Subject: Wing nut clamp for KF25 vacuum flanges

Hello,

We supply small vacuum lines to laboratories and pump builders. We need a hand-tightened wing nut clamp that joins two KF25 flanges to ISO 2861. We expect to take 50,000 a year.

The flanges are 40 mm across and 3 mm thick at the rim, with backs sloping at 15 degrees, on tubes of up to 28 mm. Between them sits a centring ring with a 3.9 mm web and an O-ring of 5 mm cord. The clamp must bring both flange faces home on that web. It must start on a new, unsqueezed O-ring without the user pressing the joint together. A few users fit 5.33 mm cord; there, a helping hand is acceptable.

Fitters work on lines that are already in place, often at arm's length. The clamp has to go on and come off from the side, without tools, and nothing should come apart in the hand. Fitters tighten hard, so 1 N m on the nut must not damage it.

Space is short. Closed on the flanges, the clamp should fit within 90 by 75 mm across the tube. Along the tube it may take 22 mm, except for the wings of the nut, which may reach 35 mm. Gauges hang on thin tubes, so please keep it under 90 g.

Lines are baked at up to 150 °C at the flange and are sometimes vented to 1.5 bar absolute. The joint must stay tight through both. The clamp stays on the air side, but it is used in clean rooms and wiped with alcohol, so it must not shed paint or flakes.

Regards,
Purchasing, vacuum components

The designer's answer:

**What the joint asks of the clamp**

With the faces home, the two rims and the web measure 3 + 3.9 + 3 = 9.9 mm. On a new 5 mm O-ring they measure 11.0 mm, and on 5.33 mm cord 11.3 mm. The clamp therefore has to start about 1.1 mm wide and wedge the rims in. The web is the stop, so the O-ring ends up squeezed by 1.1/5 = 22%.

Pressure hardly counts. At 1.5 bar absolute, 0.05 MPa over the whole 40 mm face is 63 N. The governing load is a fitter's 1 N m on the nut.

**Getting round a fixed line**

| Choice | Option | Verdict |
|---|---|---|
| Ring | Two loose halves, a nut on each side | Loses: comes apart in the hand, and two nuts 31.5 mm out with 14.5 mm wings span 92 mm, over the 90 allowed |
| | Two halves on a hinge, one nut | Chosen |
| Bolt | Screw through closed holes | Loses: must come right out at each opening |
| | Eye bolt swinging into an open slot | Chosen: stays on the clamp and can lean while the halves stand open |
| Hinge | Tongue in a fork | Strong enough, but needs two different bodies |
| | Four interleaved knuckles | Chosen: one body shape, turned over, meshes with itself |
| Flanks | Bearing to 20° from the split | Loses: stands 26° open on a new O-ring, with the nut's seat about 46 mm from the bolt's pivot |
| | Bearing to 55° from the split | Loses: puts the force on only 70° of arc |
| | Bearing to 40° from the split | Chosen: 100° of arc |

**The wedge and the first turn of the nut**

The groove is 9.8 mm wide at diameter 40, with 15° flanks. Each millimetre of inward travel closes the joint by 2 × tan 15° = 0.54 mm. The groove's root is at radius 22, 2 mm clear of the rims, so only the flanks bear.

On a new O-ring each half must stand off by (11.0 − 9.8)/2/tan 15° = 2.24 mm. The ends of the flanks, 40° from the split, govern. Each half turns by 2.24/(28.7 × sin 40°) = 0.121 rad, so the clamp stands 14° open.

The nut's seat is then about 34 mm from the bolt's pivot, and the nut must rise to 35.2 mm to swing in over the lug's tip. A plain bolt of 40.5 mm would give it thread enough, but nothing would keep it from being unscrewed completely. The bolt's end is therefore upset to 6 mm across, above the nut. The hub is 11.7 mm tall, so that end must sit at least 46.9 mm from the pivot. It sits at 49 mm, which leaves 2.1 mm for play and a thick cord. With 5.33 mm cord the clamp stands nearly 18° open and the end sits about 2 mm too low, so the user first squeezes the halves by hand.

With the flanges home the lugs are nearly parallel and more than 4 mm apart, so they never meet and take none of the bolt's force from the flanges.

**From finger to flange**

The hinge is 28.7 mm from the tube's axis and the bolt 31.5 mm on the other side, which gives a lever of 60.2/28.7 = 2.1.

On M5 × 0.8, with friction near 0.14, thread and nut face take about 1.05 mm of effective radius. So 1 N m gives 1000/1.05 = 0.95 kN; I design for 1 kN. That puts 2.1 kN across the ring and 1.1 kN on the hinge.

- **Bolt:** 1000 N/14.2 mm² = 70 MPa in the thread, about 90 MPa with twist.
- **Bolt's end:** a nut backed off hard against it puts 1000 N/15.7 mm² = 64 MPa of shear in its rim.
- **Rivets:** in shear the weakest section is the 3.9 mm tail, with half the hinge load: 550/11.9 = 46 MPa. The bolt's rivet also bends between the prongs: 1000 × (5.2 + 2 × 5.3)/8 = 1975 N mm, over 10.2 mm³, is 194 MPa. The proof stress of the headed steel has still to be set against that; if it falls short, the rivet must be thicker.
- **Nut's seat:** about 36 mm² is left over the slot, so 28 MPa.

**Keeping the wings off the ring**

With the bolt upright, the wings pass 2.2 mm from the ring. The end of the upper slot stops the bolt about 2° past upright, which leaves about 1 mm. If that slot ran as far in as the lower one, a nut backed off out of its seat could lean until a wing struck the ring. With the bolt at 30 mm instead of 31.5, the clearance at the stop would be gone.

**Width along the tube**

The body is 16 mm wide. Four knuckles share that width, with 0.2 mm of side play. Rivet heads and tails bring it to 18.9 mm. The lips are about 3 mm thick where the rims' edges bear.

**Materials and processes at 50,000 a year**

The two halves hold roughly 20 cm³ of metal. In zinc they alone would weigh about 130 g, so they are aluminium.

| Piece | Material | Process | What it asks of the shape |
|---|---|---|---|
| Lower half | Aluminium A380, bare | Die cast, drilled in a jig, tumbled | Parted at mid-width with 2° of draft; one slide forms groove and slots, so these widen toward the split |
| Upper half | Aluminium A380, bare | Die cast, seat milled, step drilled, tumbled | A seat open at the tip and wider than its 10 mm cutter |
| Eye bolt | Stainless steel 304, passivated | Cold headed, trimmed, thread rolled, eye drilled; end upset at assembly | A ball with two flats; a chamfered tip to start the nut, with metal to spare for the upset end |
| Wing nut | Zinc, nickel over copper | Die cast, plated, then tapped | Parted in the plane of the wings; bevelled pockets |
| Rivet (2) | Steel C10C, zinc plated | Cold headed, tail rolled over at assembly | A shoulder that fixes the set length |

The lug's outer face falls away by 2° on both sides of the parting, so a nut would bear only on the edges of the slot. That is why its seat is milled flat. Zinc on stainless does not gall as stainless on stainless can.

The rivet's shoulder seats 13 mm deep and holds the head 0.2 mm off the face. Rolling the tail grips the rear cheek only and leaves the pivots free. All five kinds of piece are made for this clamp; nothing is bought from a catalogue.

Each face of both halves also carries three round ribs and a framed label panel.

**Order of assembly**

1. Lay the lower half in the riveting fixture.
2. Mesh the upper half with it, push the first rivet in from the front and roll its tail.
3. Hold the nut over the upper slot, bring the bolt up through both slots and run the nut onto it, until the eye lies in the lower fork.
4. Set the second rivet the same way. Then grip the bolt's thread above the wings in split jaws, which keep the load off the rivet, and upset the bolt's end.
5. Try the clamp on gauge flanges, then wash and pack it.

**Check against the brief**

| Target | Verdict |
|---|---|
| Fits KF25, tubes to 28 mm | Met: the lips' bore is 32 mm |
| Faces home on the web | Met: more than 4 mm left between the lugs, 2 mm over the rims |
| Starts on a new 5 mm O-ring unaided | Met at nominal sizes: the nut swings in with 2.1 mm to spare below the bolt's end. About 0.17 mm more of cord and rims uses that up, so their tolerances are still to be added up, and the bolt lengthened if they come to more; to be confirmed on flanges |
| 5.33 mm cord | Met with a helping hand, as allowed |
| On and off from the side, no tools | Opens about 108° from the closed position; release to be tested |
| Nothing comes apart | Met: the halves and the bolt are riveted together, and the bolt's upset end, 1 mm wider than the thread, keeps the nut on |
| 1 N m without damage | Missed by calculation: up to 228 MPa against a proof stress of 160; see below |
| 90 × 75 mm across the tube | Met: 79 × 71 mm, which leaves the thicker halves 11 mm and 4 mm to grow into |
| 22 mm along the tube, wings 35 mm | Met: 18.9 mm and 29 mm, which leaves 3.1 mm for thicker lips |
| Under 90 g | 77 g as drawn; to be worked out again with the thicker halves |
| 1.5 bar absolute | Met: 63 N, against more than 2 kN of wedge force at full torque |
| Tight through a 150 °C bake | To be tested; see below |
| No paint or flakes | Met for paint, as there is none, and alcohol harms neither the bare metals nor the plating; the plating, above all on the rolled rivet tails, is to be tested for flaking |

**Weak spots: the first to be cured, the rest still open**

- **Halves at 1 N m.** I estimate 156 MPa at the groove's root with a flank friction of 0.15, and 228 MPa with none, against a proof stress of 160. The inner corners of the lips reach about 200 MPa in compression and will bed in locally. The rivet hole in the hinge finger has a local peak of about 210 MPa. Bearing over more arc would ease the lips, but it would cost the bolt its reach on a new O-ring. At 2 N m I expect a lasting set, so no tool may be used on the nut. The wall behind the groove, the lips and the finger round its hole must get thicker until all three stay below 160 MPa at 1 N m, even on frictionless flanks. The wall alone grows from 5.5 mm to at least 5.5 × √(228/160) = 6.6 mm, which uses up the wings' 1 mm at the stop, so the bolt must move out too; the rest has to be worked out and will cost weight and width.
- **Bolt.** Its margin relies partly on the strength gained in cold heading and rolling. A torque test must confirm it.
- **Release.** The wedge's least slope is tan 15° × sin 40° = 0.17. It lets go at a friction of 0.15, but dry flanks will need a pull by hand. How hard a pull is to be worked out and measured; if it is too much at arm's length, the flanks must end further from the split.
- **Bake.** The zinc nut creeps when hot and sheds preload. A loss of 0.1 mm at the nut opens the seal by only about 0.01 mm, out of 1.1 mm of squeeze. How much the nut really creeps at 150 °C under 1 kN has to be worked out before the bake test; if the joint would not stay tight, the nut needs a metal that creeps less, such as brass. The nut should still be tightened again after a bake, and whether users can do so is a question to the buyer, not yet answered.

**Halves too thin**

The model that follows still has this fault. Its cure holds up the clamp's release, and must come before any die is cut.

design.py (build123d, millimetres) builds the pieces and their assembly, and ends with product, the parts list, where each made piece names the folder of its shop programs. Its other words: bodies: what moves as one, the first standing still; joins: how the copies of a body hold; joints: a tree, each at 0 in the pose drawn; after: joints that move first; holds_by: the pair that keeps a setting, or hand, or load; stops: copies that meet at the end of a range; order: each copy with the way it comes from, and how far; show: about six seconds of the product at work; stands: false if it is held, hung or bolted down; mounted: what a wall, door or bench holds; set: formed after fitting; part_of: the larger machine; yearly: how many are made in a year; spec: the ratings, loads, sizes and flows of such a product.

FILE: design.py
from functools import cache
from math import atan, ceil, degrees, radians, sqrt, tan

from build123d import *


# Halves: the bore's axis is z, the split is y = 0, and each half arches over +y.
LENGTH, WIDTH = 70.1, 16
RING_R, BORE_R = 27.5, 15.8  # with their draft the lips have a bore of 32
DRAFT, EDGE_R = 2, 0.8
HINGE_X, HEEL_X = -28.7, -32.8
TIP_X = HEEL_X + LENGTH
HEEL_Y, HEEL_SLOPE, HEEL_R = 11, 13, 7
LUG_IN, LUG_OUT, LUG_R = 2.1, 13.5, 2.5
PIVOT_X, PIVOT_Y = 31.5, 7.8
LUG_BLEND, HEEL_BLEND, LIP_R = 2, 4, 3.5
CHEEK_Y, CHEEK_R = -4.9, 7
SHOULDER_Y, SHOULDER_R = 6.3, 1.3
KNUCKLE, KNUCKLE_R, FINGER_FILLET = WIDTH / 4, 4.4, 1.5
KNUCKLE_PLAY = 0.2
PAD_AT, PAD_D, PAD_H = (-25, 8.3), 5.5, 0.15

# KF25 clamp groove, ISO 2861: two flange rims and the centring ring's web.
FLANGE_R, GROOVE_W, FLANK = 20, 9.8, 15
ROOT_R, ROOT_FILLET = 22, 2.3
RUN_OUT, LEAD_IN = 12, 40  # degrees before the split, where the root and the flanks leave on their tangents
LEAD_IN_R = 13  # the eased flanks reach in as far as this
MOUTH_Y = -6  # groove and slots widen as far as here, clear of the metal
SLOT_W, SLOT_END_X = 5.4, 24.5
SLOT_DRAFT, SLOT_R = 1.5, 1.5
FLARE_L, FLARE = 1.2, 30  # the fork's mouth leads the bolt in
SEAT_Y, SEAT_W, SEAT_R = 12, 11.5, 0.5  # the nut's flat seat, milled in the upper lug
SEAT_X = PIVOT_X - 0.6  # room for the nut to settle square on thick flanges
STOP_X, STOP_LEAN = SEAT_X - SLOT_W / 2, 20  # the upper slot's end stops the bolt before a wing meets the ring

# Stepped ribs round the rim, and the frame of the label panel.
RIBS, RIB_R, RIB_PITCH, RIB_DROP, RIB_LIP = 3, 24.1, 1.05, 0.75, 0.25
RIB_FROM, RIB_TO = 35.5, 149.5
PANEL_IN, PANEL_OUT, PANEL_ANGLE = 16.2, 23.6, 62
FRAME_W, FRAME_H, FRAME_ROOT = 1.3, 0.25, 0.45

# Rivets, bolt and nut.
RIVET_D, HOLE_D = 4.7, 4.8
HEAD_D = 8
HEAD_H, HEAD_RIM = 2, 0.4
TAIL_D, TAIL_HOLE_D = 3.9, 4
STEP_DEPTH, DRILL_POINT = 13, 118  # the rivet's shoulder seats on this step of its hole
HEAD_PLAY = 0.2  # the shoulder holds the head off, so that setting pinches neither hinge nor fork
GRIP, SHANK_L = WIDTH + HEAD_PLAY, STEP_DEPTH + HEAD_PLAY
SOLID_L, TAIL_BORE, TAIL_CONE, ROLL_D, ROLL_H = 15.7, 2.8, 0.6, 6, 0.7
THREAD_D, PITCH = 5, 0.8  # M5, ISO 261
BOLT_L, BOLT_CHAMFER = 49, 0.5  # from the pivot to the upset end
END_D, END_H = 6, 1  # the upset end keeps the nut on
THREAD_L, EYE_D, EYE_T = 36.5, 10, 5.2
HUB_D, HUB_TOP_D, HUB_H, HUB_EDGE = 10.6, 9.3, 11.7, 0.3
NUT_H, NUT_SPAN, WING_GAP = 24.4, 29, 8.7
WING_FOOT, WING_BELLY = 2.8, (11.5, 11.2)
WING_RIM, WING_BEVEL = 1.35, 47
WING_T, WEB_T = 4, 1.6


def slope(angle):
    return tan(radians(angle))


def round_corners(sketch, corners):
    """Rounds the corner nearest to each (x, y, radius)."""
    for x, y, radius in corners:
        fillet(sketch.vertices().sort_by_distance((x, y, 0))[0], radius)


def flank_z(r):
    return GROOVE_W / 2 + (FLANGE_R - r) * slope(FLANK)


def groove():
    """The room for the flange rims. Its flanks ease off toward the split, so that the bolt reaches on a fresh seal and the wedge lets go."""
    top = flank_z(LEAD_IN_R)
    x, y, _ = Vector(ROOT_R, 0).rotate(Axis.Z, RUN_OUT)
    mouth = x + (y - MOUTH_Y) * slope(RUN_OUT)
    with BuildPart() as flank:
        with BuildSketch(Plane.XZ.rotated((0, 0, LEAD_IN))) as section:
            Polygon((LEAD_IN_R, top), (RING_R, flank_z(RING_R)), (RING_R, WIDTH / 2), align=None)
        revolve(axis=Axis.Z, revolution_arc=180 - 2 * LEAD_IN)
        mirror(extrude(section.sketch, RING_R, dir=(slope(LEAD_IN), -1, 0)), Plane.YZ)
    with BuildPart() as room:
        with BuildSketch():
            with BuildLine():
                ThreePointArc((x, y), (0, ROOT_R), (-x, y))
                Polyline((-x, y), (-mouth, MOUTH_Y), (mouth, MOUTH_Y), (x, y))
            make_face()
        extrude(amount=top)
        add(flank.part, mode=Mode.SUBTRACT)
        root = room.faces().filter_by(lambda f: abs(f.normal_at().Z) < 0.01).sort_by(Axis.Y)[1:]
        fillet([e for e in root.edges() if min(v.Z for v in e.vertices()) > ROOT_FILLET], ROOT_FILLET)
        mirror(about=Plane.XY)
    return room.part


def bolt_slot(end_x=SLOT_END_X, lean=SLOT_DRAFT):
    """It widens toward the split, and flares at the lug's tip."""
    wall, past, top_y = SLOT_W / 2, TIP_X + FLARE_L, LUG_OUT + 3
    edge = [(end_x, wall), (TIP_X - FLARE_L, wall), (past, wall + 2 * FLARE_L * slope(FLARE))]
    with BuildPart() as room:
        with BuildSketch(Plane.XZ.offset(-top_y)):
            Polygon(*[(x, -z) for x, z in edge], *edge[::-1], align=None)
        extrude(amount=top_y - MOUTH_Y)
        draft(room.faces().filter_by(Axis.Y, reverse=True).sort_by(Axis.X)[1:], Plane.ZX.offset(SEAT_Y), SLOT_DRAFT)
        draft(room.faces().sort_by(Axis.X)[0], Plane.ZX.offset(SEAT_Y), lean)
        fillet(room.faces().sort_by(Axis.X)[0].edges().sort_by(Axis.Y)[1:-1], SLOT_R)
    return room.part


def nut_seat():
    """It is open toward the tip, where the nut swings in."""
    with BuildPart() as room:
        with BuildSketch(Plane.XZ.offset(-SEAT_Y)):
            SlotCenterPoint((TIP_X, 0), (SEAT_X, 0), SEAT_W)
        extrude(amount=SEAT_Y - LUG_OUT - 1)
        fillet(room.edges().group_by(Axis.Y)[0], SEAT_R)
    return room.part


def hinge_slot():
    with BuildPart() as room:
        with BuildSketch(Plane.XZ.offset(-SHOULDER_Y)), Locations((-BORE_R, 0)):
            RectangleRounded(FLANGE_R, KNUCKLE, SLOT_R, align=Align.MAX)
        extrude(amount=SHOULDER_Y - MOUTH_Y)
        draft(room.faces().sort_by(Axis.Y)[1:-1], Plane.ZX.offset(SHOULDER_Y), SLOT_DRAFT)
        fillet(room.edges().group_by(Axis.Y)[-1], EDGE_R)
    return room.part


def hinge_finger():
    """The inner knuckle, blended into the shoulder."""
    face = KNUCKLE - KNUCKLE_PLAY
    with BuildPart() as finger:
        with BuildSketch():
            add(outline())
            with Locations((-FLANGE_R, HEEL_Y)):
                Rectangle(LENGTH, RING_R, align=Align.MAX, mode=Mode.INTERSECT)
        extrude(amount=face + FINGER_FILLET)
        draft(finger.faces().sort_by(Axis.Z)[1:-1], Plane.XY, DRAFT)
        with BuildSketch(Plane.YZ), Locations((SHOULDER_Y + WIDTH / 2 * slope(DRAFT), face)):
            RectangleRounded(RING_R, WIDTH, FINGER_FILLET, align=(Align.MAX, Align.MIN))
        extrude(amount=-LENGTH, mode=Mode.SUBTRACT)
    return finger.part


def rib_relief():
    """What the rim lacks where it steps down in round ribs."""
    crests = [(RIB_R + i * RIB_PITCH, WIDTH / 2 - i * RIB_DROP) for i in range(RIBS + 1)]
    roots = [(r + RIB_LIP, z - RIB_DROP - RIB_LIP) for r, z in crests]
    stairs = [point for pair in zip(crests, roots) for point in pair]
    with BuildPart() as relief:
        with BuildSketch(Plane.XZ) as section:
            Polygon((RIB_R - 1, WIDTH / 2 + 0.2), *stairs, (RING_R + 1, WIDTH / 2 + 1), align=None)
            round_corners(section, [(*p, 0.5) for p in crests] + [(*p, 0.2) for p in roots[:-1]])
        revolve(axis=Axis.Z, revolution_arc=180)
        for angle, lean in ((RIB_FROM, -70), (RIB_TO, 70)):
            split(bisect_by=Plane(Pos(0, 0, WIDTH / 2 - RIB_DROP) * Rot(0, 0, angle) * Rot(lean, 0, 0)))
    return relief.part


def panel_frame():
    with BuildPart() as frame:
        base = Plane.XY.offset(WIDTH / 2 - FRAME_ROOT)
        with BuildSketch(base) as border:
            Circle(PANEL_OUT)
            Circle(PANEL_IN, mode=Mode.SUBTRACT)
            reach = RING_R * slope(PANEL_ANGLE / 2)
            Polygon((0, 0), (reach, RING_R), (-reach, RING_R), align=None, mode=Mode.INTERSECT)
            offset(amount=-FRAME_W, kind=Kind.INTERSECTION, mode=Mode.SUBTRACT)
            fillet(border.face().outer_wire().vertices(), 0.8)
            fillet(border.face().inner_wires()[0].vertices(), 0.3)
        extrude(amount=FRAME_ROOT + FRAME_H)
        draft(frame.faces().sort_by(Axis.Z)[1:-1], base, 20)
        fillet(frame.edges().group_by(Axis.Z)[-1], 0.3)
    return frame.part


def outline(short=False):
    """At the hinge the long side runs on past the split; the short side ends in a shoulder."""
    neck = sqrt(RING_R**2 - LUG_OUT**2)
    with BuildSketch() as shape:
        Circle(RING_R)
        split(bisect_by=Plane.ZX.offset(HEEL_Y))
        Polygon((0, LUG_IN), (TIP_X, LUG_IN), (TIP_X, LUG_OUT), (0, LUG_OUT), align=None)
        Polygon((HEEL_X, CHEEK_Y), (0, CHEEK_Y), (0, HEEL_Y - HEEL_X * slope(HEEL_SLOPE)), (HEEL_X, HEEL_Y), align=None)
        Circle(BORE_R, mode=Mode.SUBTRACT)
        round_corners(shape, [(TIP_X, LUG_IN, LUG_R), (TIP_X, LUG_OUT, LUG_R), (neck, LUG_OUT, LUG_BLEND), (BORE_R, LUG_IN, LIP_R)])
        round_corners(shape, [(-neck, LUG_OUT, HEEL_BLEND), (HEEL_X, CHEEK_Y, KNUCKLE_R), (HEEL_X, HEEL_Y, HEEL_R), (-BORE_R, CHEEK_Y, CHEEK_R)])
        if short:
            with Locations((0, SHOULDER_Y)):
                Rectangle(LENGTH, RING_R, align=Align.MAX, mode=Mode.SUBTRACT)
            round_corners(shape, [(HEEL_X, SHOULDER_Y, SHOULDER_R), (-BORE_R, SHOULDER_Y, LIP_R)])
    return shape.sketch


def side(short):
    """From the parting plane to one face."""
    with BuildPart() as body:
        extrude(outline(short), WIDTH / 2)
        draft(body.faces().sort_by(Axis.Z)[1:-1], Plane.XY, DRAFT)
        fillet(body.edges().group_by(Axis.Z)[-1], EDGE_R)
        add(rib_relief(), mode=Mode.SUBTRACT)
        add(panel_frame())
    return body.part


@cache
def half_body():
    """Both halves but for their forks: turned over, its cheek and finger mesh with those of its twin."""
    with BuildPart() as half:
        add(hinge_finger())
        add(side(short=True))
        add(side(short=False).mirror(Plane.XY))
        add([groove(), hinge_slot()], mode=Mode.SUBTRACT)
        with Locations((*PAD_AT, -(WIDTH + PAD_H) / 2)):
            Cone(PAD_D / 2 - PAD_H, PAD_D / 2, PAD_H)  # ejector pad
    return half.part


def step(d):
    """How far the drill's cone falls from the hole's wall to the diameter d."""
    return (HOLE_D - d) / 2 / slope(DRILL_POINT / 2)


def stepped_hole():
    """From the front face at z = 0; the rivet's tail is set in its narrow end."""
    wide, narrow = HOLE_D / 2, TAIL_HOLE_D / 2
    with BuildPart() as hole:
        with BuildSketch(Plane.XZ):
            Polygon((0, 0), (0, -WIDTH), (narrow, -WIDTH), (narrow, -STEP_DEPTH - step(TAIL_HOLE_D)), (wide, -STEP_DEPTH), (wide, 0), align=None)
        revolve(axis=Axis.Z)
    return hole.part


def make_upper_half():
    with BuildPart() as half:
        add(half_body())
        add([bolt_slot(STOP_X, STOP_LEAN), nut_seat(), Pos(HINGE_X, 0, WIDTH / 2) * stepped_hole()], mode=Mode.SUBTRACT)
    return half.part


def make_lower_half():
    with BuildPart() as half:
        add(half_body())
        add([bolt_slot(), Pos(PIVOT_X, PIVOT_Y, -WIDTH / 2) * Rot(180, 0, 0) * stepped_hole()], mode=Mode.SUBTRACT)
        with Locations((HINGE_X, 0)):
            Hole(HOLE_D / 2)
    return half.part


def make_wing_nut(tapped=True):
    inner, outer = WING_GAP / 2, NUT_SPAN / 2
    with BuildSketch() as wing:
        with BuildLine():
            ThreePointArc((inner, WING_FOOT), WING_BELLY, (outer, NUT_H))
            Polyline((outer, NUT_H), (inner, NUT_H), (inner, WING_FOOT))
        make_face()
    with BuildPart() as nut:
        with BuildSketch(Plane.XZ) as rim:
            add(wing.sketch)
            fillet(rim.vertices().group_by(Axis.Y)[-1], 1.1)
        extrude(amount=WING_T / 2)
        draft(nut.faces().sort_by(Axis.Y)[1:-1], Plane.XZ, DRAFT)
        fillet(nut.edges().group_by(Axis.Y)[0], EDGE_R)
        with BuildSketch(Plane.XZ.offset(WING_T / 2)):
            offset(wing.sketch, -WING_RIM, kind=Kind.INTERSECTION)
        extrude(amount=(WEB_T - WING_T) / 2, taper=WING_BEVEL, mode=Mode.SUBTRACT)
        mirror(about=Plane.XZ)
        mirror(about=Plane.YZ)
        with BuildSketch(Plane.XZ) as hub:
            Polygon((0, 0), (HUB_D / 2, 0), (HUB_TOP_D / 2, HUB_H - 0.2), (THREAD_D / 2, HUB_H), (0, HUB_H), align=None)
            fillet(hub.vertices().sort_by(Axis.X)[-2:], HUB_EDGE)
        revolve(axis=Axis.Z)
        if tapped:
            Hole(THREAD_D / 2)
    return nut.part


def make_eye_bolt():
    with BuildPart() as bolt:
        Sphere(EYE_D / 2)
        Box(EYE_D, EYE_T, EYE_D, mode=Mode.INTERSECT)
        Cylinder(THREAD_D / 2, BOLT_L, align=(Align.CENTER, Align.CENTER, Align.MIN))
        with Locations((0, 0, BOLT_L)):
            Cylinder(END_D / 2, END_H, align=(Align.CENTER, Align.CENTER, Align.MIN))  # upset once the nut is on
        chamfer(bolt.edges().sort_by(Axis.Z)[-1], BOLT_CHAMFER)
        with Locations(Plane.XZ):
            Hole(HOLE_D / 2)
    return bolt.part


def rivet_shank():
    """Its outline from the head's rim over the shoulder to the tail."""
    return [(HEAD_D / 2, 0), (RIVET_D / 2, 0), *[(d / 2, -SHANK_L - step(d)) for d in (RIVET_D, TAIL_D)]]


def make_rivet():
    """A semi-tubular shoulder rivet, with its tail rolled over. The head's underside is z = 0."""
    bore, end = TAIL_BORE / 2, -GRIP - ROLL_H
    with BuildPart() as rivet:
        with BuildSketch(Plane.XZ) as section:
            with BuildLine():
                TangentArc((0, HEAD_H), (HEAD_D / 2, HEAD_RIM), tangent=(1, 0))
                Polyline((HEAD_D / 2, HEAD_RIM), *rivet_shank(), (TAIL_D / 2, -GRIP), (ROLL_D / 2, -GRIP), (ROLL_D / 2, end),
                         (bore, end), (bore, -SOLID_L), (0, TAIL_CONE - SOLID_L), (0, HEAD_H))
            make_face()
            fillet(section.vertices().group_by(Axis.Y)[0], 0.6)
        revolve(axis=Axis.Z)
    return rivet.part


PRONG_DROP = SLOT_W / 2 * slope(DRAFT)
LEAN = degrees(atan((LUG_IN + PRONG_DROP) / (TIP_X - LUG_R - HINGE_X)))
LOWER = Pos(0, 0, RING_R) * Rot(0, -LEAN, 0) * Rot(-90, 0, 0)
HINGE = (LOWER * Pos(HINGE_X, 0)).position
PIVOT = (LOWER * Pos(PIVOT_X, PIVOT_Y)).position
UPPER = Pos(HINGE) * Rot(0, LEAN, 0) * Rot(90, 0, 0) * Pos(-HINGE_X, 0)
RIM_X = PIVOT_X - HUB_D / 2 + HUB_EDGE
NUT = Vector(PIVOT.X, 0, (UPPER * Pos(RIM_X, SEAT_Y)).position.Z)

if __name__ == "__main__":
    rivet = make_rivet()
    assembly = Compound(children=[
        LOWER * make_lower_half(),  # Lower half-1
        UPPER * make_upper_half(),  # Upper half-1
        Pos(PIVOT) * make_eye_bolt(),  # Eye bolt-1
        Pos(NUT) * make_wing_nut(),  # Wing nut-1
        *[Pos(at.X, WIDTH / 2 - GRIP, at.Z) * Rot(90, 0, 0) * rivet for at in (HINGE, PIVOT)],  # Rivet
    ])

LOOSE = 360 * ceil(3 / PITCH)  # whole turns that back the nut off by 3 mm or more, to free the bolt of the empty clamp
OFF = 360 * (PIVOT.Z + BOLT_L - HUB_H - NUT.Z) / PITCH  # the nut's hub meets the bolt's upset end
OPEN = 113  # heel meets heel; on flanges the clamp stands open by 2 * LEAN
SWING_IN = -2.4  # the bolt meets the end of the upper slot
SWING_OUT = 209  # a wing of the loosened nut meets the ring

product = {
    "name": "KF25 wing nut clamp",
    "yearly": 50000,
    "pieces": {
        "Lower half": {"folder": "lower_half", "material": "aluminium A380", "finish": "aluminium"},
        "Upper half": {"folder": "upper_half", "material": "aluminium A380", "finish": "aluminium"},
        "Eye bolt": {"folder": "eye_bolt", "material": "stainless steel 304", "finish": "stainless steel", "set": True,
                     "threads": [{"male": True, "d": THREAD_D, "pitch": PITCH, "from": [0, 0, BOLT_L - THREAD_L], "to": [0, 0, BOLT_L]}]},
        "Wing nut": {"folder": "wing_nut", "material": "zinc", "finish": "nickel",
                     "threads": [{"male": False, "d": THREAD_D, "pitch": PITCH, "from": [0, 0, 0], "to": [0, 0, HUB_H]}]},
        "Rivet": {"folder": "rivet", "material": "cold-heading steel C10C", "finish": "zinc steel", "set": True},
    },
    "bodies": {"lower": ["Lower half-1", "Rivet-2"], "upper": ["Upper half-1", "Rivet-1"], "bolt": ["Eye bolt-1"], "nut": ["Wing nut-1"]},
    # Each rivet grips the rearmost cheek between its shoulder and its rolled tail.
    "joins": [["Rivet-1", "Upper half-1", "stake"], ["Rivet-2", "Lower half-1", "stake"]],
    # The tight nut locks both hinges; they go by hand only once it is loose
    "joints": [
        {"name": "open", "type": "hinge", "on": "lower", "moves": "upper", "at": HINGE, "axis": [0, -1, 0], "range": [0, OPEN],
         "after": {"unscrew": LOOSE, "swing": 90}, "holds_by": "hand"},
        {"name": "swing", "type": "hinge", "on": "lower", "moves": "bolt", "at": PIVOT, "axis": [0, 1, 0], "range": [SWING_IN, SWING_OUT],
         "after": {"unscrew": LOOSE}, "holds_by": "hand"},
        {"name": "unscrew", "type": "screw", "on": "bolt", "moves": "nut", "at": NUT, "axis": [0, 0, 1], "pitch": PITCH,
         "range": [0, OFF]},
    ],
    "stops": [
        {"joint": "open", "at": 0, "between": ["Upper half-1", "Lower half-1"]},
        {"joint": "open", "at": OPEN, "between": ["Upper half-1", "Lower half-1"]},
        {"joint": "swing", "at": SWING_IN, "between": ["Eye bolt-1", "Upper half-1"]},
        {"joint": "swing", "at": SWING_OUT, "between": ["Wing nut-1", "Lower half-1"]},
        {"joint": "unscrew", "at": 0, "between": ["Wing nut-1", "Upper half-1"]},
        {"joint": "unscrew", "at": OFF, "between": ["Wing nut-1", "Eye bolt-1"]},
    ],
    "order": [
        {"put": ["Lower half-1"]},
        {"put": ["Upper half-1"], "from": [0, 0, 1], "travel": 20},
        {"put": ["Rivet-1"], "from": [0, -1, 0], "travel": 25},
        {"put": ["Wing nut-1"], "from": [0, 0, 1], "travel": 30},
        {"put": ["Eye bolt-1"], "from": [0, 0, -1], "travel": 75},  # its end is upset once it is through the nut
        {"put": ["Rivet-2"], "from": [0, -1, 0], "travel": 25},
    ],
    "show": [
        {"move": {"unscrew": LOOSE}, "seconds": 1.3},
        {"move": {"swing": 90}, "seconds": 0.7},
        {"move": {"open": 90}, "seconds": 1.1},
        {"move": {"open": 0}, "seconds": 1.1},
        {"move": {"swing": 0}, "seconds": 0.7},
        {"move": {"unscrew": 0}, "seconds": 1.3},
    ],
    "stands": False,
    "mounted": ["Lower half-1"],  # held by the line's flange rims, which are not part of the product
    "part_of": "KF25 vacuum line",
    "spec": {
        "mates": [["Lower half-1", "KF25 clamp", LOWER.position, [0, 1, 0]], ["Upper half-1", "KF25 clamp", UPPER.position, [0, 1, 0]]],
        "vacuum": [], "wetted": [],  # the whole clamp is on the air side
        "mbar": 1e-8, "bake_c": 150, "range_c": [0, 150],  # of the joint, with an FKM ring
        "size": [79, 19, 71], "grams": 77,
        "loads": [{"joint": "unscrew", "newton_metres": 1},
                  {"on": "Upper half-1", "newtons": 2100, "way": [0, 0, 1], "at": (UPPER * Pos(0, ROOT_R)).position}],
    },
}
